**Hand-over: visit to the university muscle-stimulation lab**

They stimulate the forearm so that a volunteer's own muscles move the fingers, but neighbouring joints move too. They need a worn hand exoskeleton that doesn't drive the fingers. It locks chosen joints against further bending. They want about 20 a year, right hand, for dry indoor use on bare skin.

**What it must do**
- Lock the knuckle and middle joint of all four fingers separately. The thumb stays free.
- Hold 1.25 N at any fingertip for a few seconds, at any bend.
- Offer locking angles no more than 15° apart at the joint, and lock within 20 ms.
- Let each joint bend alone: 80° at the knuckle, 90° at the middle joint. The hand should also close to a loose fist, and the fingers spread sideways.
- With the power gone, let the wearer straighten every finger and take the device off with the other hand.
- Weigh under 90 g, electrodes included, and run for an hour with no supply cable.
- Leave the fingertips bare.
- Adjust to other finger lengths with hand tools.

**What it must fit (their first volunteer), index to little finger**

| | Index | Middle | Ring | Little |
|---|---|---|---|---|
| Knuckle to middle joint, mm | 42 | 56 | 45 | 25.5 |
| Knuckle to fingertip, mm | 89 | 102 | 91 | 58.5 |
| First segment, diameter, mm | 20 | 18 | 18 | 15 |
| Second segment, diameter, mm | 19 | 17 | 17 | 14 |

The knuckles stand 22 to 28 mm apart. The back of the hand is arched at a radius of about 108 mm.

**What they already have**
- A stimulator with 2 mm pin leads. We supply four forearm electrodes to suit.
- A camera that tracks the joint angles.
- A computer that sends commands by short-range radio.

# The design

## What a held finger asks of a lock

The longest finger sets the load: 1.25 N × 102 mm = 128 N mm at the middle finger's knuckle. The muscles do the moving, so the device only has to stop bending. Straightening must stay free even with a flat battery, which calls for a one-way lock.

| Choice | Taken | Rejected, and why |
|---|---|---|
| Lock | Ratchet and pawl | Friction brake: right at the joint, at 6.5 mm radius and a friction of 0.3, it needs 128 / (0.3 × 6.5) = 66 N of clamping, and it also resists straightening |
| Place | Linkage over the finger, using the wearer's own joint as hinge | Hinges beside the joints: middle and ring finger leave 22 − 18 = 4 mm, while a 3 mm bar and a 3.6 mm wall take 6.6 |
| Root of each finger's linkage | Swivelling mount | Fixed mount: it resists sideways spreading |

## Eight loops over four fingers

Each joint gets a four-bar loop: a ratchet lever, a link, and the two parts of the hand on either side of the joint. The knuckle's ratchet sits on a mount on a hand plate, and its link pulls on a cuff on the first segment. That cuff carries the middle joint's ratchet, whose link pulls on a second cuff.

Levers and links have holes every 5 mm from 14 mm out, so refitting takes a screwdriver. The knuckle loops use 29, 34, 34 and 14 mm on both bars. The little finger's pair is the tightest: at 90° it spans 25.6 of its 28 mm reach.

I rate each ratchet at 0.25 N m. The weakest case is the middle finger's knuckle at 90°. The link then pulls 250 / (34 × sin 113°) = 8.0 N, 19.2 mm from the joint. That is 154 N mm, or 1.5 N at the fingertip.

## A tiny motor and a 43 N tooth

The ratchet is 13 mm across with 24 teeth to the turn, milled in one piece with its lever from 3 mm aluminium, 6061-T6. The gullets have a 0.5 mm radius, for a 1 mm cutter. In its own plane, the long arm's root sees 250 × (34 − 7.2) / 34 = 197 N mm on 12.5 mm³, which is 16 MPa. The gullets are worse: an estimated 32 to 39 MPa, still to be tested. Acrylic would break at about 70 and cracks at notches; this aluminium yields at about 240.

The held tooth pushes the pawl with 250 / 5.8 = 43 N. Its line of force passes 2.4 mm from the pawl's axis, on the side that draws the pawl in, so a loaded lock needs no current. The pawl's own journal, 5.6 mm in diameter, carries the thrust in the wall. The motor's eccentric weight turns the pawl through a sliding key, so the shaft is meant to carry torque only.

That allows a direct drive by an 11.6 mm vibration motor with 0.1 N mm at stall. It can't release a loaded pawl, which is held in by about 43 × 2.4 = 103 N mm before friction. The stimulator must first ease the finger back.

## Holding on to a soft hand

- **Plate:** 2.5 mm thick and arched to the hand. Each mount's 5 mm spigot turns in a 2 mm ledge, between the mount's foot and a wide washer. The little finger's link, at 26.7 N, tips its mount hardest, with about 0.78 N m.
- **Cuffs:** half tubes with 1.6 mm walls, in three sizes. They reach down to the finger's axis and leave the underside to the strap. The strap lies in a bed 0.4 mm deep, whose sides stop the cuff sliding out from under it.
- **Lanes:** lever, pawl and lugs share one lane over the finger. Wall and link share the next, toward the little finger.

## Twenty sets a year: print, cut and buy

No moulding tool pays at this volume, and printing gives the walls their pockets and undercuts directly.

| Pieces, per device | Material | Process, and what it asks |
|---|---|---|
| Plate 1, caps 4, mounts 4, cuffs 8, pawls 8 | Resin | Resin printing; skin faces and bearing seats kept clear of supports |
| Levers 8 | Aluminium 6061-T6, 3 mm | Milled, drilled, deburred |
| Links 8 | Polycarbonate, 3 mm | Milled, as a laser chars it; drilled and tapped dry |
| Board tape, cell pad, cell buffer | Foam | Laser-cut |
| Control board 1 | FR4 | Four-layer circuit board |
| Motors 8, cell with plug and socket, M2 screws, nuts, washers, straps 10, electrodes 4 | Bought | |

Pivot screws cut their own thread in the resin walls and lugs. Polycarbonate could crack under such a screw, so the links are tapped, and a nylon patch holds the peak screws.

## Power and wires

The board has a radio controller and ten motor bridges, two of them spare. All eight motors stalled at their rated 3 V take, with the logic, 8 × 0.13 + 0.02 = 1.06 A of the fuse's 1.1 A. A full cell's 4.2 V would drive 8 × 0.13 × 4.2 / 3 + 0.02 = 1.48 A, so the firmware must limit the pulses to 3 V; that isn't shown yet. Staggering them won't do, as two 12.5 ms pulses in turn take 25 ms, over the 20 ms allowed. Until a finger leans on its pawl, the motor holds the pawl in with 40 mA. If all eight did so without a break, the 500 mAh cell would last 500 / (8 × 40 + 20) = 1.5 hours.

Each motor has a twisted pair, anchored at the board under a drop of silicone. The middle joints' pairs arch over the knuckles with slack for bending. The electrodes' pigtails end in 2 mm sockets.

## Building and refitting

1. Turn each pawl into its bayonet in the wall, then glue in the motor from the other side.
2. Fit the lever, which then keeps the pawl from turning back out. Add the link and cuff. Set every pivot screw against a 0.4 mm feeler gauge, so the bars stay free.
3. Fix the four finished fingers to the plate with screw, washer and lock nut, and close the recesses with caps.
4. Tape on the board, solder the leads, then add pad and cell.

The cell unplugs for charging. A worn bar comes off with two screws.

## Against the brief

| Target | Verdict |
|---|---|
| Eight separate locks | Met: each joint has its own pawl, motor and bridge, and the thumb has none |
| 1.25 N at any fingertip | Linkage gives 1.5 N at its weakest; strength to be tested |
| Locking angles 15° apart | **Missed.** Teeth are 15° apart at the ratchet, but the middle finger's lever turns only 58° while its middle joint bends 100°: about 26° a tooth on average, and more near the straight finger |
| Lock within 20 ms | To be tested; the drive pulse is 12.5 ms |
| 80° and 90° alone | Met: the loops reach 90° and 100° |
| Loose fist | To be tested; past roughly 75° at all knuckles, index and middle cuffs meet, and must be slimmed there if the hand has to close further |
| Sideways spread | To be tested: the swivels allow it, but they stand about 25 mm behind the knuckles, so skin and straps must take up the offset, whose size at full spread has to be worked out |
| Straighten and remove unpowered | Met: one-way teeth, hook-and-loop straps |
| Under 90 g | To be weighed: the pieces add up to an estimated 87 g, and the wires and the board's chips come on top |
| One hour | Met by calculation, 1.5 hours |
| Bare fingertips | Met; the little finger's cuff passes the end joint by 0.5 mm |
| Finger lengths adjustable | Partly met: the bars adjust in 5 mm steps, but the 23 mm first cuff nearly fills this little finger's 25.5 mm segment, so a much shorter one needs a new cuff. Before release the small first cuff must become shorter; how far its brake and strap allow has to be worked out |
| 20 a year | Met; no dedicated tools |
| First volunteer's hand | Met: cuff bores equal the finger diameters, the plate's underside has a radius of 107.5 mm, and the knuckles lie 22 to 28 mm apart |
| Bare skin | Not shown: the resin must be specified as a grade tested for skin contact, and fully cured |

Halving the tooth pitch would leave 13π / 48 = 0.85 mm per tooth, less than the 1.0 mm diameter of the pawl's nose, which has to seat between the teeth. Finer teeth call for metal, so the levers are aluminium. Before release they need teeth at most 15 × 58 / 100 = 8.7° apart, and closer still for the nearly straight finger, and the pawls must be made of aluminium too, with a smaller nose. Pitch and strength have to be worked out and tested, and so does the pawl's shape, as a cutter can't make the sharp corners of its key slot. The pawls' added weight, about 1.2 cm³ × (2.7 − 1.2) g/cm³ = 1.8 g, may slow the lock. It also takes over half of the 3 g left below 90 g, and the rest may not be enough for the wires and the board's chips. A smaller cell must then save the difference: the hour takes 340 of the 500 mAh. Steel would add over four times as much. The model doesn't yet have the changes this section calls for: it still has resin pawls with the 1.0 mm nose, 24 teeth to the turn and the 23 mm small first cuff.

Other open points:
- Nothing slips on overload. An acrylic tooth would break at about 0.45 to 0.55 N m and could throw a sharp splinter at the wearer, which is the second reason for metal levers. The links take the same load, so they are polycarbonate, which is as light but doesn't splinter. A hard press on a locked finger can still break a pawl or another resin part, which may splinter too; at what load has to be tested. Before release these parts need a tougher resin that doesn't splinter, or the linkage a part that slips.
- The rating is for short holds. Pivot-screw seats and strap laps work near their limits, so their margins have to be worked out.
- The bars turn on screw threads and will wear.
- At the worst play, a tipped pawl can push slightly on the motor's shaft. The journal's play, 0.15 mm a side, must shrink; how far is still to be settled.

design.py (build123d, millimetres) builds the pieces and their assembly, and ends with product, the parts list, where each made piece names the folder of its shop programs. Its other words: bodies: what moves as one, the first standing still; joins: how the copies of a body hold; joints: a tree, each at 0 in the pose drawn; stops: copies that meet at the end of a range; loops: pins that close a linkage; cables: drawn only; order: each copy with the way it comes from, and how far; show: about six seconds of the product at work; stands: false if it is held, hung or bolted down; mounted: what a wall, door or bench holds; yearly: how many are made in a year; spec: the ratings, loads, sizes and flows of such a product; drives: what moves each axis; tools: tool points with their payload. Part 1 of 2:

FILE: design.py
"""A hand exoskeleton with eight motor-switched ratchet brakes, on a right hand."""
import math
from collections import namedtuple
from itertools import accumulate

from build123d import *


# ---------------------------------------------------------------- hand plate
CROWN = 70  # top of the plate above the floor; heights on the hand count from here
PLATE_L, PLATE_W, PLATE_T, PLATE_ARCH = 61, 76, 2.5, 110
PLATE_CUT, PLATE_CORNER, PLATE_EDGE = 16, 2, 0.6
EAR_L, EAR_W, EAR_RUN_OUT = 15, 4.5, 4  # the front corner that carries the little finger's seat
LAND_X, LAND_L, LAND_W, LAND_Z, LAND_RIB = 35, 24, 42, 0.2, 1.6  # two flat-topped ribs under the board
SLOT_L, SLOT_W, SLOT_BAR, SLOT_X, SLOT_CORNER = 12, 2, 3, 26, 0.8
POCKET_FLOOR, POCKET_W, POCKET_CORNER = 0.8, 46, 4  # under the board the plate is thinned from above, between the ribs and behind them
BACK_POCKET_Y, BACK_POCKET_L, BACK_POCKET_W = -6.5, 8.5, 19
SEAT_D, SEAT_RISE = 12, 4.7
# A mount's spigot passes through its seat, whose ledge lies between the foot and a wide washer. The screw is drawn tight on the spigot
# and turns with it; the brake's moment bears on the two faces of the ledge
SPIGOT_D, LEDGE_T, RECESS_D = 5, 2, 8.6
CAP_D, CAP_T, CAP_EDGE, CAP_NOTCH_D = 10.2, 0.8, 0.3, 1.2  # flush with the skin side, it shuts the recess over nut and screw end

# ---------------------------------------------------------------- fasteners and fits
M2, M2_PITCH, M2_HOLE = 2, 0.4, 2.2
SWIVEL_HEAD, PIVOT_HEAD = (3.5, 1.3), (3, 0.6)  # across and high: pan heads to JIS B 1111 and JCIS 10-70
SWIVEL_SCREW_L, LOCK_NUT_AF, LOCK_NUT_H = 8, 4, 2.2  # ISO 10511 M2
WIDE_WASHER_D, WIDE_WASHER_T = 8, 0.8
# Every pivot is one plain M2 screw. It passes through the bar that turns on it, and is driven against a feeler gauge, which leaves the bar its end play.
# In a wall or lug it cuts its own thread, whose grip keeps it as set; at a peak it runs into the link's tapped hole, and a nylon patch keeps it
PIVOT_SCREW_L, PEAK_SCREW_L = 7, 6
PIVOT_D, PILOT_D, TAP_DRILL_D = 2.1, 1.7, 1.6  # drilled where a bar turns on a wall or lug; printed in walls and lugs; drilled and tapped in the links
FLOAT = 0.2  # beside each face of a bar, and under a swivel
PRINT_PLAY, GLUE_GAP = 0.2, 0.1  # a side
LEAD_IN = 0.3

# ---------------------------------------------------------------- levers and links
SHEET, BAR_W, ARM_BLEND_R = 3, 5, 2
FIRST_HOLE, HOLE_PITCH = 14, 5
LONG_HOLES, SHORT_LEVER_HOLES, SHORT_LINK_HOLES = 5, 3, 4
TEETH, TIP_R, BARE_TEETH = 24, 6.5, 3  # no teeth for three pitches on each side of the arm
TOOTH_START = -5  # the ring of teeth is turned so far against the arm, which sets the bends at which a joint locks
FLANK_L, FLANK_LEAN, GULLET_R, TIP_LAND = 1.3, 15, 0.5, 0.2  # buttress teeth 0.8 deep with wide round gullets, for a 1 mm cutter
TOOTH, LAND_ANGLE = 360 / TEETH, math.degrees(TIP_LAND / TIP_R)

# Across a finger: lever, pawl and lugs run in one lane, wall and link in the next.
LEVER_OUT, LEVER_IN = -SHEET / 2, SHEET / 2
WALL_T = PIVOT_SCREW_L - SHEET - 2 * FLOAT  # of a wall or lug: the screw ends flush with it
WALL_IN = LEVER_IN + FLOAT
WALL_OUT, LINK_OUT = WALL_IN + WALL_T, WALL_IN + SHEET

# ---------------------------------------------------------------- brake
BRAKE_TORQUE = 0.25
PAWL_REACH, PAWL_HUB_R, PAWL_SWING = 12, 2.8, 18
PAWL_W = SHEET + FLOAT  # it covers the teeth wherever the lever floats
# The round nose seats in a gullet like a roller in a sprocket, and presses on the tooth's root, not on its tip.
# The flank pushes inside the line from the nose to the pawl's axis and draws a bite home, and the loaded pawl stays well short of its dead centre.
BITE = -32  # where the held tooth's tip stands on the ratchet
HEEL_RELIEF, CHIN_RELIEF = 22, 5  # how far the nose's sides stand off the teeth; under load the nose rolls in its gullet toward the heel
BACKLASH = 3  # with the ratchet turned back so far, the pawl swings freely in and out
PAWL_DROP, FIRST_TOUCH = 15.8, 0.8  # it then lands on a tooth's back after this swing, and the flank meets it so far short of home
PAWL_HEEL, PAWL_CHIN, PAWL_THROAT_AT, PAWL_BACK_AT = 0.7, 1.2, 160, -55
# The pawl turns on its own journal, in a bore of the wall, which takes the tooth's thrust. The flat of the motor's weight turns it
# as a sliding key, which lies along that thrust, so that the shaft takes none of it
JOURNAL_END, JOURNAL_PLAY = 4, 0.15
KEY_PLAY, KEY_SLIDE, KEY_END_PLAY, KEY_FUNNEL, PAWL_DRAIN_D = 0.1, 0.2, 0.4, 0.5, 0.8
# A bayonet catch on the journal keeps the pawl in, and the end of its groove stops the released pawl. It lies on the nose's side, where it holds
# the loaded pawl square to the wall. The pawl goes in with its tail raised and is turned down; once the lever is on, it can't turn back so far
CATCH_R, CATCH_T, CATCH_AT, CATCH_ARC, CATCH_ROOM, PAWL_RAISED = 3.6, 0.9, -140, 40, 4, 38
NOSE_R, CROWN_R, WALL_EDGE = 4, 5, 0.4  # a wall is round about the ratchet's axis and about the motor's
WALL_TAPER = math.degrees(math.asin((CROWN_R - NOSE_R) / PAWL_REACH))
MOTOR_L, MOTOR_W, MOTOR_H, MOTOR_CORNER = 11.6, 4.6, 4.8, 1.6
CAN_L, SHAFT_D, WEIGHT_R, WEIGHT_HUB_R, WEIGHT_L = 7.4, 0.7, 1.9, 0.8, 3
END_CAP_L, END_CAP_SUNK, TERMINAL_D, TERMINAL_PITCH = 1.2, 0.2, 1, 2
SHOULDER_T, CAN_PLAY = 0.6, 0.05  # the can is glued in a pocket of its own section, against a shoulder that parts it from the pawl's journal
MOTOR_FACE = JOURNAL_END + FLOAT / 2 + SHOULDER_T
MOTOR_TAIL = MOTOR_FACE + CAN_L
MOTOR_BOSS_R, MOTOR_BOSS_ROUND = 4.5, 1
MOTOR_BOSS_END = {1: 9, 2: MOTOR_TAIL}  # at a knuckle, and at a middle joint, where it guards the motor's tail from the next finger

# ---------------------------------------------------------------- knuckle mount
FOOT_D, FOOT_T, FOOT_ASIDE = 12, 3, 0.5
HEAD_SEAT = 2.4  # the swivel screw's head lies half sunk in the foot
RATCHET = (-18.5, 7)  # from the swivel: along the finger, up
MOUNT_TOE, MOUNT_BACK_R = 4, 8

# ---------------------------------------------------------------- cuffs and straps
CUFF_T = 1.6  # each cuff is half a tube, and reaches down to the finger's axis
FIRST_CUFF_L, SECOND_CUFF_L = 23, 18
BRAKE_RISE = 8
# The brake stands on two feet and bridges the strap: the wall's own, blended into the shell, and a web from its back to the lug
ROOT_BLEND_IN, ROOT_BLEND_OUT, ROOT_FROM, TUNNEL_H, WEB_AT = 1.2, 2.5, 20, 1.8, 45
LUG_R, LUG_FLARE, LUG_POST_L, LUG_IN, LUG_RISE = 2.6, 1.5, 5, 2, 3.5  # the eye stands so far in from the cuff's wrist end, and so far over it
FIRST_LUG, SECOND_LUG = (FIRST_CUFF_L - LUG_IN, LUG_RISE), (-LUG_IN, LUG_RISE)
STRAP_W, STRAP_T, STRAP_LAP, LAP_START, HOOK_PITCH = 10, 0.7, 10.5, 155, 1.2
FIRST_STRAP_AT, SECOND_STRAP_AT, STRAP_ROOM, EYE_ROOM = 7.5, 6.5, 0.3, 1.1
STRAP_BED = 0.4  # the strap lies so deep in the shell, which can't slide out from under it
CUFF_R = {"large": (10, 9.5), "medium": (9, 8.5), "small": (7.5, 7)}  # bores of the first and second cuff

# ---------------------------------------------------------------- board and cell
TAPE_T = 1
BOARD_X, BOARD_Y, BOARD_L, BOARD_W, BOARD_T = 20.5, 2.5, 36, 61, 0.8
BOARD_CUT, BOARD_NARROW, BOARD_STEP, BOARD_CORNER = 12, 27, 4, 1
BOARD_Z = LAND_Z + TAPE_T
BOARD_TOP = BOARD_Z + BOARD_T
CHANNELS, FIRST_CHANNEL, CHANNEL_PITCH = 10, -25.5, 5.8
WIRE_HOLE_X, WIRE_HOLE_PITCH, WIRE_HOLE_D = 1.4, 2, 0.8
RELIEF_W, RELIEF_L, RELIEF_H = 2.4, 3.9, 1.7  # silicone over each pair's solder joints
CELL_X, CELL_Y, CELL_W, CELL_L, CELL_T, CELL_TAPE_L = 34.6, -4.5, 25, 36, 6.5, 8
CELL_CHIPS = [(-2.5, 3), (5.5, 4.4)]  # the protection's two chips stand out under the tape: place and length
PAD_X, PAD_W, PAD_L, PAD_T, PAD_CORNER = 35.3, 23, 34, 2, 2  # soft foam, which also lies between the cell and the parts under it
CELL_Z = BOARD_TOP + PAD_T
SOCKET_X, SOCKET_Y, SOCKET_W, SOCKET_L, SOCKET_H = 52.1, -1.5, 7.9, 6, 5.5  # JST PH, two poles, side entry
BUFFER_H = 5  # foam between the socket and the cell
KAPTON_W, KAPTON_L, KAPTON_T = 8, 10, 0.1
PLUG_W, PLUG_L, PLUG_H, PLUG_DEPTH, PLUG_PITCH, PLUG_GRIP = 5.8, 6.9, 3.4, 4.6, 2, 0.04

# ---------------------------------------------------------------- electrodes
ELECTRODE_D, ELECTRODE_T, ELECTRODE_ARCH = 35, 1.2, 29
PIGTAIL_D, PIGTAIL_L, PIGTAIL_WAY = 1.6, 44, 48
DIMPLE_D, DIMPLE_DEPTH, DIMPLE_PITCH = 0.8, 0.4, 2.2
ELECTRODES = [(141, 72, 0), (110, 236, 160), (161, 236, 160), (214, 236, 160)]  # along the arm, round it, turned

# ---------------------------------------------------------------- the four fingers
# swivel: on the plate; lean: of its seat; knuckle: from the swivel; bones: first, second, last;
# gaps: of the cuffs from the middle joint; holes: in use on the knuckle's lever and link, then the middle joint's;
# pose: knuckle, middle and end joint as worn; channels: of the board.
Finger = namedtuple("Finger", "name size swivel lean spread knuckle bones gaps holes pose channels")
SEAT_X, FIRST_SEAT, SEAT_PITCH, LITTLE_SEAT_X = 11, -31.5, 22, 7
INDEX = Finger("index", "large", (SEAT_X, FIRST_SEAT), -13, 15.5, (-26, -15), (42, 26, 21), (1.5, 7.5), (4, 4, 2, 3), (26, 13, 0), (0, 1))
MIDDLE = Finger("middle", "medium", (SEAT_X, FIRST_SEAT + SEAT_PITCH), 2, 4, (-25, -20), (56, 25, 21), (9, 3.5), (5, 5, 3, 3), (21, 1, 5), (4, 3))
RING = Finger("ring", "medium", (SEAT_X, FIRST_SEAT + 2 * SEAT_PITCH), 9, -1.5, (-25, -17), (45, 26, 20), (2, 7), (5, 5, 2, 2), (18, 3, 10), (7, 6))
# On the short little finger both knuckle bars are pinned at their first holes, and cross like scissors.
LITTLE = Finger("little", "small", (LITTLE_SEAT_X, FIRST_SEAT + 3 * SEAT_PITCH), 17, -12.5, (-25, -6.5), (25.5, 23, 10), (1, 5.5), (1, 1, 2, 3), (5, 14, 35), (8, 9))
FINGERS = [INDEX, MIDDLE, RING, LITTLE]
FIST = (90, 100)  # the most that knuckle and middle joint bend
SPREAD = {"index": (-10, 22), "middle": (-10, 10), "ring": (-20, 10), "little": (-22, 5)}  # from the pose as worn, toward the thumb

# ---------------------------------------------------------------- wiring
LEAD_D, WIRE_D, SLEEVE_D, CELL_WIRE_D, LEAD_SLANT = 0.5, 0.7, 1.5, 1.2, 35
# The ways of the motors' pairs from the board to their tails, each point with what it moves with. The last two points of a
# middle joint's way lie on the motor's own leads; the two before them are the ends of its sleeved splices.
LEAD_WAYS = {
    "index MCP": [("hand", 16, -24, 7), ("mount", 9, -22, 12)],
    "middle MCP": [("hand", 18, 2, 8), ("hand", 15, 2, 13), ("mount", 10, 3, 14)],
    "ring MCP": [("hand", 18, 19, 8), ("hand", 15, 22, 13), ("mount", 11, 25, 14)],
    "little MCP": [("hand", 17, 26, 6), ("hand", 14, 31, 8), ("hand", 13, 39, 9), ("mount", 11, 47, 7)],
    "index PIP": [("hand", 16, -19, 9), ("hand", 9, -17, 15), ("hand", 1, -16, 19), ("mount", -7, -16, 20), ("mount", -17, -18, 16),
                  ("mount", -23, -24, 10), ("mount", -25, -34, 1), ("MCP link", -33, -33, -4), ("first bone", -42, -32, -6)],
    "middle PIP": [("hand", 16, -4, 11), ("hand", 9, 0, 19), ("hand", 1, 4, 22), ("mount", -7, 5, 22), ("MCP lever", -17, 7, 20),
                   ("MCP lever", -25, 8, 16), ("MCP lever", -32, 7, 8), ("MCP link", -37, 3, 1), ("first bone", -46, 0, -5)],
    "ring PIP": [("hand", 15, 9, 14), ("hand", 5, 2, 18), ("mount", -5, -4, 20), ("MCP lever", -16, -5, 19), ("MCP lever", -26, -2, 16),
                 ("MCP lever", -29, 5, 14), ("MCP lever", -29, 17, 11), ("MCP link", -31, 26, 5), ("first bone", -40, 27, -1)],
    "little PIP": [("hand", 16, 29, 8), ("hand", 12, 33, 12), ("hand", 14, 38, 15), ("hand", 15, 45, 15),
                   ("mount", 11, 50, 16), ("mount", 2, 52, 15), ("MCP lever", -10, 56, 10), ("first bone", -20, 58, 5)]}
LEAD_LOOP = (1, 2.2, 2)  # the leads leave the tail along its axis, and curl up and back: along the finger, across it, up
CELL_WAY = [(25, 36, 6), (31, 38, 3), (44, 37, 1), (51, 28, 3), (52, 14, 5)]

# ---------------------------------------------------------------- the wearer
# Rows along the arm: x, y from and to, z from and to, fullness.
ARM = [(-22, -44, 40, -28, -13, 4), (-12, -47, 42, -32, -7.5, 3), (-4, -47, 44, -37, -5, 2.4), (6, -47, 44, -41, -3.6, 2.2), (22, -46, 41, -45, -3.3, 2.1),
       (45, -43, 35, -50, -3.1, 2.2), (62, -38, 28, -51, -3.1, 2.2), (76, -35, 25, -50, -2.9, 2.2), (92, -33, 27, -48, 0, 2.1),
       (112, -29, 28, -46, 4, 2), (136, -26, 31, -45, 10, 2), (172, -24, 36, -41, 18, 2), (234, -21, 48, -34, 32, 2)]
THUMB = [(-45, -67, -55, -50, -38, 2), (-31, -67, -52, -52, -36, 2), (-18, -68, -48, -55, -35, 2), (2, -64, -43, -58, -35, 2),
         (17, -62, -29, -59, -25, 2), (42, -49, -8, -57, -13, 2), (70, -35, 0, -45, -12, 2)]
LITTLE_RAY = [(-20, 30, 44, -17, -3, 2), (-12, 28, 45, -22, -4, 2), (-2, 26, 44, -28, -9, 2), (20, 22, 38, -32, -16, 2)]  # the little finger's knuckle stands higher than its neighbours
KNUCKLE_SWELL = {"large": 1, "medium": -0.3, "small": -0.5}
# The hand straps' ways: along the arm, round it (0 at the little finger's side, 90 on top)
PALM_WAY = [(18, 166), (12, 190), (9, 220), (10, 250), (12, 275), (16, 300), (20, 325), (23, 348), (25, 366)]
WRIST_WAY = [(64, 166), (68.5, 195), (71, 225), (71, 250), (71, 275), (70, 300), (68, 325), (65, 348), (61, 366)]


# ================================================================ geometry of the linkage
def polar(length, angle, start=(0, 0)):
    return Vector(start) + Vector(length, 0).rotate(Axis.Z, angle)


def heading(a, b):
    return math.degrees(math.atan2(b.Y - a.Y, b.X - a.X)) % 360


def apex(a, from_a, b, from_b):
    """The corner of a triangle on the right of the line from a to b."""
    base = (b - a).length
    return polar(from_a, heading(a, b) - math.degrees(math.acos((from_a**2 + base**2 - from_b**2) / (2 * from_a * base))), a)


def hole_at(number):
    return FIRST_HOLE + (number - 1) * HOLE_PITCH


def arch_z(y):
    return math.sqrt(PLATE_ARCH**2 - y**2) - PLATE_ARCH


ON_HAND = Pos(0, 0, CROWN)
STANDING, HANGING = (Align.CENTER, Align.CENTER, Align.MIN), (Align.CENTER, Align.CENTER, Align.MAX)


def seat(f):
    """A swivel's seat on the plate."""
    return Pos(*f.swivel, arch_z(f.swivel[1]) + SEAT_RISE) * Rot(X=-f.lean)


def mount_frame(f):
    """X along the finger toward the wrist, Y toward the little finger, Z up; Y is 0 in the lever's lane."""
    return ON_HAND * seat(f) * Rot(Z=f.spread) * Pos(0, FOOT_ASIDE, 0)


def bone_frame(f, number):
    """At the joint where that bone (1 or 2) begins."""
    first = mount_frame(f) * Pos(f.knuckle[0], 0, f.knuckle[1]) * Rot(Y=-f.pose[0])
    return first if number == 1 else first * Pos(-f.bones[0], 0, 0) * Rot(Y=-f.pose[1])


def cuff_frame(f, number):
    """On the finger's axis, at the cuff's end next to the middle joint."""
    return bone_frame(f, number) * Pos(f.gaps[0] - f.bones[0] if number == 1 else -f.gaps[1], 0, 0)


def across(frame, point, lane, angle=0):
    """A place for a flat piece that stands in a finger's plane, its Z toward the thumb."""
    return frame * Pos(point.X, lane, point.Y) * Rot(X=90) * Rot(Z=angle)


class Brake:
    """One four-bar loop: ratchet, peak, lug, and the finger's joint. Points lie in the plane of the piece that carries the motor."""

    def __init__(self, f, number):
        first_top, second_top = (r + CUFF_T for r in CUFF_R[f.size])
        self.finger, self.number, self.bent, self.channel = f, number, f.pose[number - 1], f.channels[number - 1]
        self.name = f"{f.name} {'MCP' if number == 1 else 'PIP'}"
        self.lever, self.link = (hole_at(n) for n in f.holes[2 * number - 2:2 * number])
        if number == 1:
            self.frame, self.ratchet, self.joint = mount_frame(f), Vector(RATCHET), Vector(f.knuckle)
            self.crank = Vector(f.gaps[0] - f.bones[0], first_top) + Vector(FIRST_LUG)
        else:
            self.frame, self.ratchet, self.joint = cuff_frame(f, 1), Vector(0, first_top + BRAKE_RISE), Vector(-f.gaps[0], 0)
            self.crank = Vector(-f.gaps[1], second_top) + Vector(SECOND_LUG)
        self.pawl = self.ratchet + Vector(PAWL_REACH, 0)
        self.lug = self.lug_at(self.bent)
        self.peak = apex(self.ratchet, self.lever, self.lug, self.link)
        self.base, self.bone = f"{f.name} {'mount' if number == 1 else 'first bone'}", f"{f.name} {'first' if number == 1 else 'second'} bone"

    def lug_at(self, bend):
        return self.joint + self.crank.rotate(Axis.Z, bend)

    def lever_angle(self, bend):
        return heading(self.ratchet, apex(self.ratchet, self.lever, self.lug_at(bend), self.link))

    def locks_at(self, bend, short=BACKLASH):
        """The joint's turn from its pose as worn to the last tooth before that bend, or to its first tooth; the ratchet stays so far short of the pawl."""
        locked = BITE - TOOTH_START
        first, asked = ((self.lever_angle(q) - locked + BACKLASH) / TOOTH for q in (0, bend))
        angle = locked - short + TOOTH * max(math.ceil(first), math.floor(asked))
        lug = apex(self.joint, self.crank.length, polar(self.lever, angle, self.ratchet), self.link)
        mirrored = 2 * heading(self.joint, polar(self.lever, angle, self.ratchet)) - heading(self.joint, lug)
        return round((mirrored - heading(self.joint, self.lug) + 180) % 360 - 180, 2)

    def at(self, point, lane=0):
        return tuple((self.frame * Pos(point.X, lane, point.Y)).position)

    @property
    def axis(self):
        """Bending turns about this way."""
        return tuple(across(self.frame, self.ratchet, 0).z_axis.direction)


KNUCKLES, MIDDLES = ([Brake(f, number) for f in FINGERS] for number in (1, 2))
BRAKES = KNUCKLES + MIDDLES


def side_plane(lane):
    """A sketch plane along the finger; extruding by a negative amount goes toward the little finger."""
    return Plane.XZ.offset(-lane)


# ================================================================ milled pieces
def lever_section(holes):
    """The arm and its toothed root. The teeth's steep flanks face the way of bending."""
    tips = {at: polar(TIP_R, at) for at in (TOOTH_START + k * TOOTH for k in range(BARE_TEETH, TEETH - BARE_TEETH))}
    gullets = {at: polar(-FLANK_L, at - FLANK_LEAN, tip) for at, tip in tips.items()}
    with BuildSketch() as section:
        Circle(TIP_R)
        with Locations((hole_at(holes) / 2, 0)):
            SlotCenterToCenter(hole_at(holes), BAR_W)
        fillet([v for v in section.vertices() if 0 < v.X < TIP_R], ARM_BLEND_R)
        for at, gullet in gullets.items():
            back = polar(TIP_R, at + TOOTH - LAND_ANGLE)
            Polygon(gullet, tips[at] * 2 - gullet, back * 2 - gullet, align=None, mode=Mode.SUBTRACT)
        fillet([v for v in section.vertices() if Vector(v).length < TIP_R - FLANK_L / 2], GULLET_R)
    return section.sketch


def ratchet_lever(holes):
    section = lever_section(holes)
    with BuildPart() as lever:
        extrude(section, amount=SHEET, dir=(0, 0, 1))
        Hole(PIVOT_D / 2)
        with Locations(*[(hole_at(n + 1), 0) for n in range(holes)]):
            Hole(M2_HOLE / 2)
    return lever.part


def link_bar(holes):
    """Its foot turns on the lug's screw; each of the other holes is tapped for the peak's."""
    with BuildPart() as link:
        with BuildSketch():
            with Locations((hole_at(holes) / 2, 0)):
                SlotCenterToCenter(hole_at(holes), BAR_W)
        extrude(amount=SHEET)
        Hole(PIVOT_D / 2)
        with Locations(*[(hole_at(n + 1), 0) for n in range(holes)]):
            Hole(M2 / 2)
    return link.part


def make_long_lever():
    return ratchet_lever(LONG_HOLES)


def make_short_lever():
    return ratchet_lever(SHORT_LEVER_HOLES)


def make_long_link():
    return link_bar(LONG_HOLES)


def make_short_link():
    return link_bar(SHORT_LINK_HOLES)


# ================================================================ printed pieces
def weight_section(gap):
    """The motor's eccentric weight: a half disc on a small hub."""
    with BuildSketch() as section:
        Circle(WEIGHT_R + gap)
        with Locations((0, gap)):
            Rectangle(2 * MOTOR_W, MOTOR_W, align=(Align.CENTER, Align.MIN), mode=Mode.SUBTRACT)
        Circle(WEIGHT_HUB_R + gap)
    return section.sketch


def held_gullet():
    """About the pawl's axis: the centre of the gullet that it seats in, and the ways of the flank and of the next tooth's back."""
    centre, flank = (-PAWL_REACH, 0), BITE - FLANK_LEAN
    corner = polar(-FLANK_L, flank, polar(TIP_R, BITE, centre))
    half = (heading(corner, polar(TIP_R, BITE + TOOTH - LAND_ANGLE, centre)) - flank) % 360 / 2
    return polar(GULLET_R / math.sin(math.radians(half)), flank + half, corner), flank, flank + 2 * half


KEY_CLOCK = heading(Vector(), held_gullet()[0])


def pawl_section():
    """The comma as it lies when drawn home, its nose in the gullet."""
    nose, flank, tooth_back = held_gullet()
    low, high = flank + HEEL_RELIEF, tooth_back - CHIN_RELIEF
    under, over = polar(GULLET_R, low - 90, nose), polar(GULLET_R, high + 90, nose)
    heel, chin = polar(PAWL_HEEL, low, under), polar(PAWL_CHIN, high, over)
    throat, back = polar(PAWL_HUB_R, PAWL_THROAT_AT), polar(PAWL_HUB_R, PAWL_BACK_AT)
    with BuildSketch() as section:
        with BuildLine():
            Line(heel, under)
            ThreePointArc(under, nose - Vector(GULLET_R, 0), over)
            Line(over, chin)
            TangentArc(chin, throat, tangent=polar(1, high))
            ThreePointArc(throat, (0, PAWL_HUB_R), back)
            TangentArc(back, heel, tangent=polar(1, PAWL_BACK_AT - 90))
        make_face()
    return section.sketch


def sector(radius, start, end):
    with BuildSketch() as section:
        with BuildLine():
            arc = CenterArc((0, 0), radius, start, end - start)
            Polyline(arc @ 1, (0, 0), arc @ 0)
        make_face()
    return section.sketch


def make_pawl():
    """Its face toward the wall is at z = 0, and its journal points down."""
    comma, key, catch = pawl_section(), weight_section(KEY_PLAY), sector(CATCH_R, CATCH_AT - CATCH_ARC / 2, CATCH_AT + CATCH_ARC / 2)
    journal_l, weight_end = JOURNAL_END - LEVER_IN, MOTOR_FACE + CAN_L - MOTOR_L
    with BuildPart() as pawl:
        extrude(comma, amount=PAWL_W, dir=(0, 0, 1))
        Cylinder(PAWL_HUB_R, journal_l, align=HANGING)
        chamfer(pawl.faces().sort_by(Axis.Z)[0].edges(), LEAD_IN / 2)
        with BuildSketch(Plane.XY.offset(-journal_l)):
            add(catch)
        extrude(amount=CATCH_T, dir=(0, 0, 1))
        with BuildSketch(Plane.XY.offset(-journal_l)), Locations(Rot(Z=KEY_CLOCK)), Locations((0, 0), (KEY_SLIDE, 0)):  # longer toward the nose
            add(key)
        extrude(amount=JOURNAL_END - weight_end + KEY_END_PLAY, dir=(0, 0, 1), mode=Mode.SUBTRACT)
        with Locations((0, 0, -journal_l)):
            Cone(WEIGHT_R - KEY_PLAY, WEIGHT_HUB_R, KEY_FUNNEL, align=STANDING, mode=Mode.SUBTRACT)
        Hole(PAWL_DRAIN_D / 2)
    return pawl.part


def pilot_hole():
    """Through a wall or lug, down from its mouth: a pivot screw cuts its thread here."""
    with BuildPart() as bore:
        Cylinder(PILOT_D / 2, WALL_T, align=HANGING)
        Cone(PILOT_D / 2, PILOT_D / 2 + LEAD_IN, LEAD_IN, align=HANGING)
    return bore.part


def brake_fittings(ratchet, number):
    """What every brake wall carries, the motor's boss, and what is cut out of it: the seats of pawl, motor and pivot."""
    pawl, boss_end, floor = ratchet + Vector(PAWL_REACH, 0), MOTOR_BOSS_END[number], MOTOR_FACE - SHOULDER_T
    pilot, can, mouth = pilot_hole(), can_section(CAN_PLAY), can_section(CAN_PLAY + LEAD_IN)
    way_in, wide = CATCH_AT - PAWL_RAISED, CATCH_ARC / 2 + CATCH_ROOM
    keyway = sector(CATCH_R + PRINT_PLAY, way_in - wide, way_in + wide)
    groove = sector(CATCH_R + PRINT_PLAY, way_in - wide, CATCH_AT + PAWL_SWING + CATCH_ARC / 2)
    with BuildPart() as boss:
        with BuildSketch(side_plane(floor)), Locations(pawl):
            Circle(MOTOR_BOSS_R)
        extrude(amount=floor - boss_end)
        fillet(boss.edges().sort_by(Axis.Y)[-1], MOTOR_BOSS_ROUND)
    with BuildPart() as pockets:
        for end, radius in ((floor, PAWL_HUB_R + JOURNAL_PLAY), (MOTOR_FACE, WEIGHT_R + PRINT_PLAY)):
            with BuildSketch(side_plane(WALL_IN)), Locations(pawl):
                Circle(radius)
            extrude(amount=WALL_IN - end)
        for start, section in ((WALL_IN, keyway), (JOURNAL_END - CATCH_T - FLOAT, groove)):
            with BuildSketch(side_plane(start)), Locations(pawl):
                add(section)
            extrude(amount=floor - start, dir=(0, 1, 0))
        with BuildSketch(side_plane(MOTOR_FACE)), Locations(pawl):
            add(can)
        extrude(amount=boss_end - MOTOR_FACE, dir=(0, 1, 0))
        for lane, section in ((boss_end - LEAD_IN, can), (boss_end, mouth)):
            with BuildSketch(side_plane(lane)), Locations(pawl):
                add(section)
        loft()
        with Locations(across(Pos(), ratchet, WALL_IN)):
            add(pilot)
    return boss.part, pockets.part


def make_knuckle_mount():
    """A round foot, one plain wall and the motor's boss."""
    ratchet = Vector(RATCHET)
    pawl = ratchet + Vector(PAWL_REACH, 0)
    boss, pockets = brake_fittings(ratchet, 1)
    with BuildPart() as mount:
        with BuildSketch(side_plane(WALL_IN)) as wall:
            with BuildLine():
                nose = CenterArc(ratchet, NOSE_R, 90 + WALL_TAPER, 180 - 2 * WALL_TAPER)
                over, under = (CenterArc(pawl, CROWN_R, side * 90, side * WALL_TAPER) for side in (1, -1))
                Line(nose @ 0, over @ 1)
                Line(nose @ 1, under @ 1)
                Polyline(over @ 0, (MOUNT_TOE, pawl.Y + CROWN_R), (MOUNT_TOE, pawl.Y - CROWN_R), under @ 0)
            make_face()
            fillet(wall.vertices().sort_by_distance((MOUNT_TOE, pawl.Y + CROWN_R))[0], MOUNT_BACK_R)
        extrude(amount=WALL_T, dir=(0, 1, 0))
        fillet(mount.faces().sort_by(Axis.Y)[-1].edges(), WALL_EDGE)
        with BuildSketch(side_plane(-FOOT_ASIDE)) as foot:
            Polygon((0, -LEDGE_T - FLOAT), (SPIGOT_D / 2 - LEAD_IN, -LEDGE_T - FLOAT), (SPIGOT_D / 2, LEAD_IN - LEDGE_T - FLOAT), (SPIGOT_D / 2, 0), (FOOT_D / 2, 0),
                    (FOOT_D / 2, FOOT_T), (0, FOOT_T), align=None)
            fillet(foot.vertices().sort_by_distance((FOOT_D / 2, FOOT_T))[0], WALL_EDGE)
        revolve(axis=Axis((0, -FOOT_ASIDE, 0), (0, 0, 1)))
        split(bisect_by=side_plane(WALL_OUT))  # the foot ends flush with the wall's back
        add(boss)
        add(pockets, mode=Mode.SUBTRACT)
        with Locations((0, -FOOT_ASIDE, FOOT_T)):
            CounterBoreHole(M2_HOLE / 2, SWIVEL_HEAD[0] / 2 + PRINT_PLAY, FOOT_T - HEAD_SEAT)
    return mount.part


def cuff_shell(bore, start, length):
    """Half a tube along X, with rounded lower edges."""
    half = sector(bore + CUFF_T, 0, 180)
    with BuildPart() as shell:
        with BuildSketch(Plane.YZ.offset(start)) as section:
            add(half)
            Circle(bore, mode=Mode.SUBTRACT)
            fillet(section.vertices().group_by(Axis.Y)[0], CUFF_T / 3)
        extrude(amount=length, dir=(1, 0, 0))
        fillet(shell.faces().filter_by(Plane.YZ).edges(), CUFF_T / 4)  # the ends bear on the skin when a brake holds
    return shell.part


def cuff_lug(bore, eye):
    """An eye, so far along the cuff and over it, on a post at the cuff's wrist end."""
    top, pilot = bore + CUFF_T, pilot_hole()
    centre, back = Vector(eye[0], top + eye[1]), eye[0] + LUG_IN - CUFF_T / 4
    front, neck = back - LUG_POST_L, centre.Y - LUG_R
    root = neck - 2 * FLOAT

    def touch(x, side):
        """Where the post's side, from its neck, runs into the eye."""
        start = Vector(x, neck)
        return polar(LUG_R, heading(centre, start) + side * math.degrees(math.acos(LUG_R / (start - centre).length)), centre)

    with BuildPart() as lug:
        with BuildSketch(side_plane(LEVER_IN)):
            with Locations(centre):
                Circle(LUG_R)
            Polygon((front, bore - 1), (back, bore - 1), (back, neck), touch(back, 1), centre, touch(front, -1), (front, neck), align=None)
        extrude(amount=WALL_T)
        with BuildSketch(Plane.YZ.offset(front)):  # the root flares into the shell on both sides
            Polygon((LEVER_IN, root), (LEVER_IN - WALL_T, root), polar(top - 0.3, 90 + math.degrees((WALL_T - LEVER_IN + LUG_FLARE) / top)), (0, 0),
                    polar(top - 0.3, 90 - math.degrees((LEVER_IN + LUG_FLARE) / top)), align=None)
        extrude(amount=LUG_POST_L, dir=(1, 0, 0))
        with BuildSketch(Plane.YZ.offset(front)):
            Circle(bore + CUFF_T / 2)
        extrude(amount=LUG_POST_L, mode=Mode.SUBTRACT)
        with Locations(across(Pos(), centre, LEVER_IN) * Rot(X=180)):
            add(pilot, mode=Mode.SUBTRACT)
    return lug.part


def first_cuff(size):
    bore = CUFF_R[size][0]
    top = bore + CUFF_T
    ratchet, eye = Vector(0, top + BRAKE_RISE), Vector(0, top) + Vector(FIRST_LUG)
    pawl = ratchet + Vector(PAWL_REACH, 0)
    boss, pockets = brake_fittings(ratchet, 2)
    shell, lug = cuff_shell(bore, 0, FIRST_CUFF_L), cuff_lug(bore, FIRST_LUG)
    back, web_front, post = pawl.X + CROWN_R, pawl.X + PAWL_HUB_R + LEAD_IN, eye.X - LUG_R + TUNNEL_H / 2
    with BuildPart() as cuff:
        with BuildSketch(side_plane(WALL_IN)):  # the wall
            Polygon((0, bore - 2), (back, bore - 2), (back, pawl.Y), polar(CROWN_R, 90 + WALL_TAPER, pawl), polar(NOSE_R, 90 + WALL_TAPER, ratchet), (0, ratchet.Y), align=None)
            with Locations(pawl):
                Circle(CROWN_R)
            with Locations(ratchet):
                Circle(NOSE_R)
        extrude(amount=-WALL_T)
        with BuildSketch(Plane.YZ.offset(CUFF_T / 4)) as root:  # its foot
            Circle(top)
            with Locations((WALL_IN, 0)):
                Rectangle(WALL_T, top + TUNNEL_H, align=(Align.MIN, Align.MIN))
            for side, radius in ((WALL_IN, ROOT_BLEND_IN), (WALL_OUT, ROOT_BLEND_OUT)):
                fillet(root.vertices().sort_by_distance((side, math.sqrt(top**2 - side**2)))[0], radius)
            Polygon((0, 0), polar(4 * bore, ROOT_FROM), (0, 4 * bore), align=None, mode=Mode.INTERSECT)
        extrude(amount=FIRST_STRAP_AT + TUNNEL_H / 2, dir=(1, 0, 0))
        with BuildSketch(side_plane(LEVER_IN)):  # the web
            Polygon((web_front, top - 1), (post, top - 1), (post, eye.Y - LUG_R), polar(LUG_R, 180 + WEB_AT, eye), polar(LUG_R, WEB_AT, eye),
                    (back, pawl.Y), (web_front, pawl.Y), align=None)
            with Locations(eye):
                Circle(LUG_R - FLOAT, mode=Mode.SUBTRACT)
        extrude(amount=WALL_T, dir=(0, -1, 0))
        with BuildSketch(side_plane(LEVER_IN)), Locations((web_front, pawl.Y)):  # which meets the wall in front of the link
            Rectangle(back - web_front, BRAKE_RISE, align=(Align.MIN, Align.MAX))
        extrude(amount=-FLOAT)
        with BuildSketch(Plane.YZ):
            Circle(bore + CUFF_T / 2)
        extrude(amount=FIRST_CUFF_L, mode=Mode.SUBTRACT)
        add([shell, lug, boss])
        with BuildSketch(Plane.XZ), Locations((FIRST_STRAP_AT + STRAP_W / 2, STRAP_BED - top - TUNNEL_H / 2)):  # the strap's bed and tunnel, round at both ends
            SlotCenterToCenter(STRAP_W, TUNNEL_H)
        revolve(axis=Axis.X, mode=Mode.SUBTRACT)
        add(pockets, mode=Mode.SUBTRACT)
    return cuff.part


def second_cuff(size):
    bore = CUFF_R[size][1]
    shell, lug = cuff_shell(bore, -SECOND_CUFF_L, SECOND_CUFF_L), cuff_lug(bore, SECOND_LUG)
    with BuildPart() as cuff:
        add([shell, lug])
        with BuildSketch(Plane.XZ), Locations((-SECOND_STRAP_AT - STRAP_W / 2, -bore - CUFF_T)):  # the strap's bed
            Rectangle(STRAP_W + 2 * STRAP_ROOM, 2 * STRAP_BED)
        revolve(axis=Axis.X, mode=Mode.SUBTRACT)
    return cuff.part


def make_large_first_cuff():
    return first_cuff("large")


def make_medium_first_cuff():
    return first_cuff("medium")


def make_small_first_cuff():
    return first_cuff("small")


def make_large_second_cuff():
    return second_cuff("large")


def make_medium_second_cuff():
    return second_cuff("medium")


def make_small_second_cuff():
    return second_cuff("small")


def strap_edge(side, corner):
    """On the plate's top, in the middle of an edge that takes a strap: X along the edge, Y outward or inward, Z up.
    side: -1 the thumb's, 1 the little finger's; corner: the cut corner at the wrist."""
    x, y = (PLATE_L - PLATE_CUT / 2, side * (PLATE_W - PLATE_CUT) / 2) if corner else (SLOT_X, side * PLATE_W / 2)
    return Pos(x, y, arch_z(y)) * Rot(X=-math.degrees(math.asin(y / PLATE_ARCH))) * Rot(Z=-45 * side if corner else 0)


def cap_seat(f):
    """Where a swivel's axis meets the plate's skin side."""
    top = seat(f).position + Vector(0, 0, PLATE_ARCH)
    lean, off = math.radians(f.lean), math.atan2(top.Y, top.Z) - math.radians(f.lean)
    turn = lean + math.asin(math.hypot(top.Y, top.Z) * math.sin(off) / (PLATE_ARCH - PLATE_T))
    return Pos(top.X, 0, -PLATE_ARCH) * Rot(X=-math.degrees(turn)) * Pos(0, 0, PLATE_ARCH - PLATE_T)


def make_swivel_cap():
    with BuildPart() as cap:
        Cylinder(CAP_D / 2, CAP_T, align=STANDING)
        fillet(cap.edges().sort_by(Axis.Z)[0], CAP_EDGE)
        with Locations((CAP_D / 2, 0, 0)):  # a needle lifts it here
            Cylinder(CAP_NOTCH_D / 2, CAP_T, align=STANDING, mode=Mode.SUBTRACT)
    return cap.part


def plate_pockets():
    with BuildPart() as pockets:
        with BuildSketch():
            with Locations((LAND_X, 0)):
                RectangleRounded(LAND_L - 2 * LAND_RIB, POCKET_W, POCKET_CORNER)
            with Locations((LAND_X + (LAND_L + BACK_POCKET_L) / 2, BACK_POCKET_Y)):
                RectangleRounded(BACK_POCKET_L, BACK_POCKET_W, POCKET_CORNER)
        extrude(amount=PLATE_CUT, both=True)
        with BuildSketch(Plane.YZ), Locations((0, -PLATE_ARCH)):
            Circle(PLATE_ARCH - PLATE_T + POCKET_FLOOR)
        extrude(amount=PLATE_L, mode=Mode.SUBTRACT)
    return pockets.part


def make_hand_plate():
    half, pockets = PLATE_W / 2, plate_pockets()
    with BuildPart() as plate:
        with BuildSketch(Plane.YZ), Locations((0, -PLATE_ARCH)):
            Circle(PLATE_ARCH)
            Circle(PLATE_ARCH - PLATE_T, mode=Mode.SUBTRACT)
        extrude(amount=PLATE_L + 1)
        with BuildSketch() as outline:
            Polygon((0, -half), (PLATE_L - PLATE_CUT, -half), (PLATE_L, PLATE_CUT - half), (PLATE_L, half - PLATE_CUT), (PLATE_L - PLATE_CUT, half),
                    (EAR_L + EAR_RUN_OUT, half), (EAR_L, half + EAR_W), (0, half + EAR_W), align=None)
            fillet(outline.vertices(), PLATE_CORNER)
        extrude(amount=PLATE_CUT, both=True, mode=Mode.INTERSECT)
        fillet(plate.faces().sort_by(SortBy.AREA)[-2:].edges(), PLATE_EDGE)
        with BuildSketch(*[Plane.YZ.offset(LAND_X + side * (LAND_L - LAND_RIB) / 2) for side in (-1, 1)]):
            with Locations((BOARD_Y, LAND_Z)):
                Rectangle(LAND_W, PLATE_CUT, align=(Align.CENTER, Align.MAX))
            with Locations((0, -PLATE_ARCH)):
                Circle(PLATE_ARCH - PLATE_T / 2, mode=Mode.SUBTRACT)
        extrude(amount=LAND_RIB / 2, both=True)
        add(pockets, mode=Mode.SUBTRACT)
        with Locations(*[seat(f) for f in FINGERS]):
            Cylinder(SEAT_D / 2, SEAT_RISE + PLATE_T + 1, align=HANGING)
        with BuildSketch(Plane.YZ), Locations((0, -PLATE_ARCH)):
            Circle(PLATE_ARCH - PLATE_T)
        extrude(amount=PLATE_L, mode=Mode.SUBTRACT)
        with BuildSketch(*[Plane(strap_edge(side, corner) * Pos(0, -side * (SLOT_BAR + SLOT_W / 2), 0)) for side in (-1, 1) for corner in (False, True)]):
            RectangleRounded(SLOT_L, SLOT_W, SLOT_CORNER)
        extrude(amount=2 * PLATE_T, both=True, mode=Mode.SUBTRACT)
        with Locations(*[seat(f) for f in FINGERS]):
            Cylinder(SPIGOT_D / 2 + PRINT_PLAY, LEDGE_T, align=HANGING, mode=Mode.SUBTRACT)
            Cone(SPIGOT_D / 2 + PRINT_PLAY, SPIGOT_D / 2 + PRINT_PLAY + LEAD_IN, LEAD_IN, align=HANGING, mode=Mode.SUBTRACT)
            with Locations((0, 0, -LEDGE_T)):
                Cylinder(RECESS_D / 2, 4 * PLATE_T, align=HANGING, mode=Mode.SUBTRACT)
        with Locations(*[cap_seat(f) for f in FINGERS]):
            Cylinder(CAP_D / 2 + GLUE_GAP, 2 * CAP_T, mode=Mode.SUBTRACT)
    return plate.part


# ================================================================ board, pads and cell
def board_outline():
    half, step = BOARD_W / 2, BOARD_STEP - BOARD_Y
    return [(0, -half), (BOARD_L - BOARD_CUT, -half), (BOARD_L, BOARD_CUT - half), (BOARD_L, step), (BOARD_NARROW, step), (BOARD_NARROW, half), (0, half)]


def channel_y(channel):
    return FIRST_CHANNEL + channel * CHANNEL_PITCH


def wire_hole(channel, pole):
    """On the board; pole is -1 or 1."""
    return WIRE_HOLE_X, channel_y(channel) + pole * WIRE_HOLE_PITCH / 2


def make_control_board():
    with BuildPart() as board:
        with BuildSketch() as outline:
            Polygon(*board_outline(), align=None)
            fillet(outline.vertices(), BOARD_CORNER)
        extrude(amount=BOARD_T)
        with Locations(*[wire_hole(c, pole) for c in range(CHANNELS) for pole in (-1, 1)]):
            Hole(WIRE_HOLE_D / 2)
    return board.part


def foam_pad(length, width, thickness):
    with BuildPart() as pad:
        with BuildSketch():
            RectangleRounded(length, width, PAD_CORNER)
        extrude(amount=thickness)
    return pad.part


def make_board_tape():
    return foam_pad(LAND_L, LAND_W, TAPE_T)


def make_cell_pad():
    return foam_pad(PAD_W, PAD_L, PAD_T)


def make_cell_buffer():
    return foam_pad(SOCKET_L, BUFFER_H, TAPE_T)


def make_strain_relief():
    with BuildPart() as drop:
        with BuildSketch():
            SlotOverall(RELIEF_L, RELIEF_W, rotation=90)
        extrude(amount=RELIEF_H)
        fillet(drop.faces().sort_by(Axis.Z)[-1].edges(), RELIEF_W / 3)
        with Locations((0, -WIRE_HOLE_PITCH / 2, 0), (0, WIRE_HOLE_PITCH / 2, 0)):
            Cylinder(WIRE_D / 2, 2 * RELIEF_H, rotation=(0, -LEAD_SLANT, 0), mode=Mode.SUBTRACT)
            Cylinder(WIRE_D / 2, 2 * RELIEF_H, rotation=(0, -LEAD_SLANT, 0), align=STANDING, mode=Mode.SUBTRACT)
    return drop.part


def make_cell():
    with BuildPart() as cell:
        Box(CELL_W, CELL_L - CELL_TAPE_L, CELL_T, align=(Align.CENTER, Align.MIN, Align.MIN))
        fillet(cell.edges().filter_by(Axis.Y), 1.6)
        fillet(cell.faces().sort_by(Axis.Y)[0].edges(), 0.8)
        with Locations((-CELL_W / 2, 1, CELL_T / 2), (CELL_W / 2, 1, CELL_T / 2)):
            Box(0.5, CELL_L, 0.3, align=(Align.CENTER, Align.MIN, Align.CENTER), mode=Mode.SUBTRACT)  # edge of the folded seam
    return cell.part


def make_cell_end():
    """The protection board under its yellow tape."""
    with BuildPart() as end:
        with Locations((0, CELL_L, 0)):
            Box(CELL_W, CELL_TAPE_L, CELL_T, align=(Align.CENTER, Align.MAX, Align.MIN))
        fillet(end.edges().filter_by(Axis.Y), 1.6)
        fillet(end.faces().sort_by(Axis.Y)[-1].edges(), 0.6)
        with Locations((0, CELL_L - 3, CELL_T)):
            Box(CELL_W - 6, 3.5, 1.2, mode=Mode.SUBTRACT)
            for x, length in CELL_CHIPS:
                with Locations((x, 0, -0.1)):
                    Box(length, 2.8, 1, align=HANGING)
    return end.part


def make_cell_socket():
    """JST S2B-PH-SM4-TB; its mouth is at y = 0 and faces +Y."""
    with BuildPart() as socket:
        Box(SOCKET_W, SOCKET_L, SOCKET_H, align=(Align.CENTER, Align.MAX, Align.MIN))
        with Locations((0, 0, SOCKET_H / 2)):
            Box(PLUG_W - 1, PLUG_DEPTH, PLUG_H, align=(Align.CENTER, Align.MAX, Align.CENTER), mode=Mode.SUBTRACT)
            Box(1.2, PLUG_DEPTH, SOCKET_H, align=(Align.CENTER, Align.MAX, Align.MIN), mode=Mode.SUBTRACT)  # keyway
        with Locations((-PLUG_PITCH / 2, -SOCKET_L, 0), (PLUG_PITCH / 2, -SOCKET_L, 0)):
            Box(0.5, 2.6, 0.5, align=(Align.CENTER, Align.MAX, Align.MIN))  # solder tails
    return socket.part


def make_cell_plug():
    """JST PHR-2, in the socket's coordinates."""
    with BuildPart() as plug:
        with Locations((0, 0, SOCKET_H / 2)):
            Box(PLUG_W - 1 + PLUG_GRIP, PLUG_DEPTH, PLUG_H, align=(Align.CENTER, Align.MAX, Align.CENTER))
            Box(1, PLUG_DEPTH, SOCKET_H / 2 - 0.4, align=(Align.CENTER, Align.MAX, Align.MIN))  # key
            Box(PLUG_W, PLUG_L - PLUG_DEPTH, 4.5, align=(Align.CENTER, Align.MIN, Align.CENTER))
    return plug.part


def make_tail_tape():
    """Polyimide tape over the socket's solder tails, in the socket's coordinates."""
    hump = [(-KAPTON_W / 2, 0), (-2.4, 0), (-1.4, 0.5), (1.4, 0.5), (2.4, 0), (KAPTON_W / 2, 0)]
    with BuildPart() as tape:
        with BuildSketch(side_plane(-SOCKET_L)):
            Polygon(*hump, *[(x, z + KAPTON_T) for x, z in reversed(hump)], align=None)
        extrude(amount=KAPTON_L)
    return tape.part

# ================================================================ motors and fasteners
def can_section(grow=0):
    with BuildSketch() as section:
        RectangleRounded(MOTOR_W + 2 * grow, MOTOR_H + 2 * grow, MOTOR_CORNER + grow)
    return section.sketch


def make_motor_can():
    """The shaft points along +Z from the face at z = 0."""
    outside, cap, seam = can_section(), can_section(-0.4), can_section() - can_section(-0.1)
    with BuildPart() as can:
        extrude(outside, amount=CAN_L, dir=(0, 0, -1))
        chamfer(can.faces().sort_by(Axis.Z)[0].edges(), END_CAP_SUNK)
        with BuildSketch(Plane.XY.offset(END_CAP_L - CAN_L)):
            add(seam)
        extrude(amount=0.15, mode=Mode.SUBTRACT)
        with BuildSketch(Plane.XY.offset(-CAN_L)):  # the end cap, and the two solder pads on it
            add(cap)
            with GridLocations(TERMINAL_PITCH, 0, 2, 1):
                Circle(TERMINAL_D / 2, mode=Mode.SUBTRACT)
        extrude(amount=END_CAP_SUNK, mode=Mode.SUBTRACT)
        Cylinder(SHAFT_D / 2 + 0.02, CAN_L - 1, align=HANGING, mode=Mode.SUBTRACT)
    return can.part


def make_motor_rotor():
    weight = Pos(0, 0, MOTOR_L - CAN_L) * weight_section(0)
    with BuildPart() as rotor:
        extrude(weight, amount=WEIGHT_L, dir=(0, 0, -1))
        with Locations((0, 0, 1 - CAN_L)):
            Cylinder(SHAFT_D / 2, MOTOR_L - 2, align=STANDING)
    return rotor.part


def pan_screw(length, head_d, head_h):
    """An M2 screw with a cross recess in its pan head."""
    with BuildPart() as screw:
        Cylinder(head_d / 2, head_h, align=STANDING)
        fillet(screw.edges().sort_by(Axis.Z)[-1], 0.6 * head_h)
        with BuildSketch(Plane.XY.offset(head_h)):
            Rectangle(0.6 * head_d, 0.5)
            Rectangle(0.5, 0.6 * head_d)
        extrude(amount=-0.7 * head_h, mode=Mode.SUBTRACT)
        Cylinder(M2 / 2, length, align=HANGING)
        chamfer(screw.edges().sort_by(Axis.Z)[0], M2_PITCH / 2)
    return screw.part


def make_pivot_screw():
    return pan_screw(PIVOT_SCREW_L, *PIVOT_HEAD)


def make_peak_screw():
    return pan_screw(PEAK_SCREW_L, *PIVOT_HEAD)


def make_swivel_screw():
    return pan_screw(SWIVEL_SCREW_L, *SWIVEL_HEAD)


def make_swivel_nut():
    with BuildPart() as nut:
        with BuildSketch():
            RegularPolygon(LOCK_NUT_AF / 2, 6, major_radius=False)
        extrude(amount=1.6)
        Cylinder(LOCK_NUT_AF / 2 - 0.1, LOCK_NUT_H, align=STANDING)
        Hole(M2 / 2)
    return nut.part


def make_swivel_washer():
    with BuildPart() as washer:
        Cylinder(WIDE_WASHER_D / 2, WIDE_WASHER_T, align=STANDING)
        Hole(M2_HOLE / 2)
    return washer.part


# ================================================================ the wearer's hand, a prop
def between(rows, x):
    """A row at x, on curves that pass through the given rows and never overshoot them."""
    rates = [[(v - u) / (b[0] - a[0]) for u, v in zip(a, b)] for a, b in zip(rows, rows[1:])]
    slopes = [rates[0], *([2 * p * q / (p + q) if p * q > 0 else 0 for p, q in zip(a, b)] for a, b in zip(rates, rates[1:])), rates[-1]]
    k = max(i for i in range(len(rows) - 1) if rows[i][0] <= x or i == 0)
    h = rows[k + 1][0] - rows[k][0]
    t = (x - rows[k][0]) / h
    return [(1 + 2 * t) * (1 - t) ** 2 * a + t * (1 - t) ** 2 * h * p + t * t * (3 - 2 * t) * b + t * t * (t - 1) * h * q
            for a, b, p, q in zip(rows[k], rows[k + 1], slopes[k], slopes[k + 1])]


def skin(x, clock, rows=ARM, inset=0):
    """A point of the skin, so far along the arm and round it."""
    _, y0, y1, z0, z1, n = between(rows, x)
    c, s = math.cos(math.radians(clock)), math.sin(math.radians(clock))
    reach = (abs(c) ** n + abs(s) ** n) ** (-1 / n)
    return Vector(x, (y0 + y1) / 2 + ((y1 - y0) / 2 - inset) * reach * c, (z0 + z1) / 2 + ((z1 - z0) / 2 - inset) * reach * s)


def on_skin(x, clock):
    """A plane that touches the arm there, its X toward the elbow."""
    along, around = skin(x + 1, clock) - skin(x - 1, clock), skin(x, clock + 1) - skin(x, clock - 1)
    return Plane(skin(x, clock), x_dir=along, z_dir=around.cross(along))


def limb(rows, nose, count):
    """A loft through the rows, its finger end rounded over nose."""
    start, end = rows[0][0], rows[-1][0]
    stations = [(start + nose * (1 - math.sin(math.radians(a))), nose * (1 - math.cos(math.radians(a)))) for a in (75, 60, 40, 20, 0)]
    stations += [(start + nose + (end - start - nose) * (k / count) ** 1.4, 0) for k in range(1, count + 1)]
    return Solid.make_loft([Wire(Edge.make_spline([skin(x, 270 + 15 * k, rows, inset) for k in range(24)], periodic=True, parameters=list(range(25)))) for x, inset in stations])


def make_wearers_hand():
    arm, thumb, ray = limb(ARM, 7, 24), limb(THUMB, 6, 14), limb(LITTLE_RAY, 6, 8)
    rooms = [ON_HAND.inverse() * bone_frame(f, 1) * first_length(f) for f in FINGERS]
    with BuildPart() as hand:
        add([arm, thumb, ray])
        add(rooms, mode=Mode.SUBTRACT)
    return hand.part


def finger_bone(*stations):
    """A length of finger along -X through (distance, radius) stations, round at both ends."""
    (_, root), (length, tip) = stations[0], stations[-1]
    with BuildPart() as bone:
        with BuildSketch():
            with BuildLine():
                RadiusArc((root, 0), (0, root), -root)
                Polyline(*[(-x, r) for x, r in stations])
                RadiusArc((-length, tip), (-length - tip, 0), -tip)
                Line((-length - tip, 0), (root, 0))
            make_face()
        revolve(axis=Axis.X)
    return bone.part


def knuckle_r(size):
    return CUFF_R[size][0] + KNUCKLE_SWELL[size]


def knuckle(size):
    with BuildPart() as ball:
        Sphere(knuckle_r(size), rotation=(0, 90, 0))
    return ball.part


def first_length(f):
    bore = CUFF_R[f.size][0]
    return finger_bone((0, knuckle_r(f.size)), (f.bones[0] - f.gaps[0] - FIRST_CUFF_L - 1, bore), (f.bones[0], bore))


def first_bone(f):
    length = first_length(f)
    with BuildPart() as bone:
        add(length)
        Sphere(knuckle_r(f.size) + 0.02, rotation=(0, 90, 0), mode=Mode.SUBTRACT)
    return bone.part


def second_bone(f):
    """The second and last lengths of a finger."""
    first, bore = CUFF_R[f.size]
    second, tip = finger_bone((0, bore), (f.bones[1], bore)), bore - 1.2
    last = Pos(-f.bones[1], 0, 0) * Rot(Y=-f.pose[2]) * finger_bone((0, bore - 0.1), (f.bones[2] - tip, tip))
    with BuildPart() as bone:
        add([second, last])
        Sphere(first + 0.02, rotation=(0, 90, 0), mode=Mode.SUBTRACT)
    return bone.part


def make_large_knuckle():
    return knuckle("large")


def make_medium_knuckle():
    return knuckle("medium")


def make_small_knuckle():
    return knuckle("small")


def make_index_first_bone():
    return first_bone(INDEX)


def make_middle_first_bone():
    return first_bone(MIDDLE)


def make_ring_first_bone():
    return first_bone(RING)


def make_little_first_bone():
    return first_bone(LITTLE)


def make_index_second_bone():
    return second_bone(INDEX)


def make_middle_second_bone():
    return second_bone(MIDDLE)


def make_ring_second_bone():
    return second_bone(RING)


def make_little_second_bone():
    return second_bone(LITTLE)


# ================================================================ straps and electrodes
def finger_strap(bore):
    """Hook-and-loop tape as closed: under the finger, and round the cuff in its bed, where its ends are lapped on the thumb's side."""
    outer = bore + CUFF_T - STRAP_BED
    leaves = -math.degrees(math.acos(bore / outer))  # where it leaves the finger for the cuff's edge
    with BuildSketch() as inside:
        with BuildLine():
            over = CenterArc((0, 0), outer, 0, 180)
            under = CenterArc((0, 0), bore, 180 - leaves, 180 + 2 * leaves)
            Line(over @ 1, under @ 0)
            Line(under @ 1, over @ 0)
        make_face()
    lap, rows = math.degrees(STRAP_LAP / (outer + STRAP_T)), round(STRAP_LAP / HOOK_PITCH)
    side = Edge.make_line(polar(outer, 180), polar(bore, 180 - leaves))
    with BuildPart() as strap:
        with BuildSketch(Plane.YZ):
            add(inside.sketch)
            offset(amount=STRAP_T)
            with BuildLine():
                end = CenterArc((0, 0), outer + 2 * STRAP_T, LAP_START - lap, lap)
                Polyline(end @ 1, (0, 0), end @ 0)
            make_face()
            add(inside.sketch, mode=Mode.SUBTRACT)
            with PolarLocations(outer + 2 * STRAP_T, rows, LAP_START - lap + lap / rows / 2, lap):  # between the rows of hooks
                Rectangle(STRAP_T, STRAP_T / 2, mode=Mode.SUBTRACT)
            with Locations(*[polar(STRAP_T, 180 - leaves, side @ (HOOK_PITCH * k / side.length)) for k in range(1, int(side.length / HOOK_PITCH) + 1)]):
                Rectangle(STRAP_T / 2, STRAP_T / 2, rotation=-leaves, mode=Mode.SUBTRACT)
        extrude(amount=STRAP_W, dir=(1, 0, 0))
    return strap.part


def make_large_first_strap():
    return finger_strap(CUFF_R["large"][0])


def make_medium_first_strap():
    return finger_strap(CUFF_R["medium"][0])


def make_small_first_strap():
    return finger_strap(CUFF_R["small"][0])


def make_large_second_strap():
    return finger_strap(CUFF_R["large"][1])


def make_medium_second_strap():
    return finger_strap(CUFF_R["medium"][1])


def make_small_second_strap():
    return finger_strap(CUFF_R["small"][1])
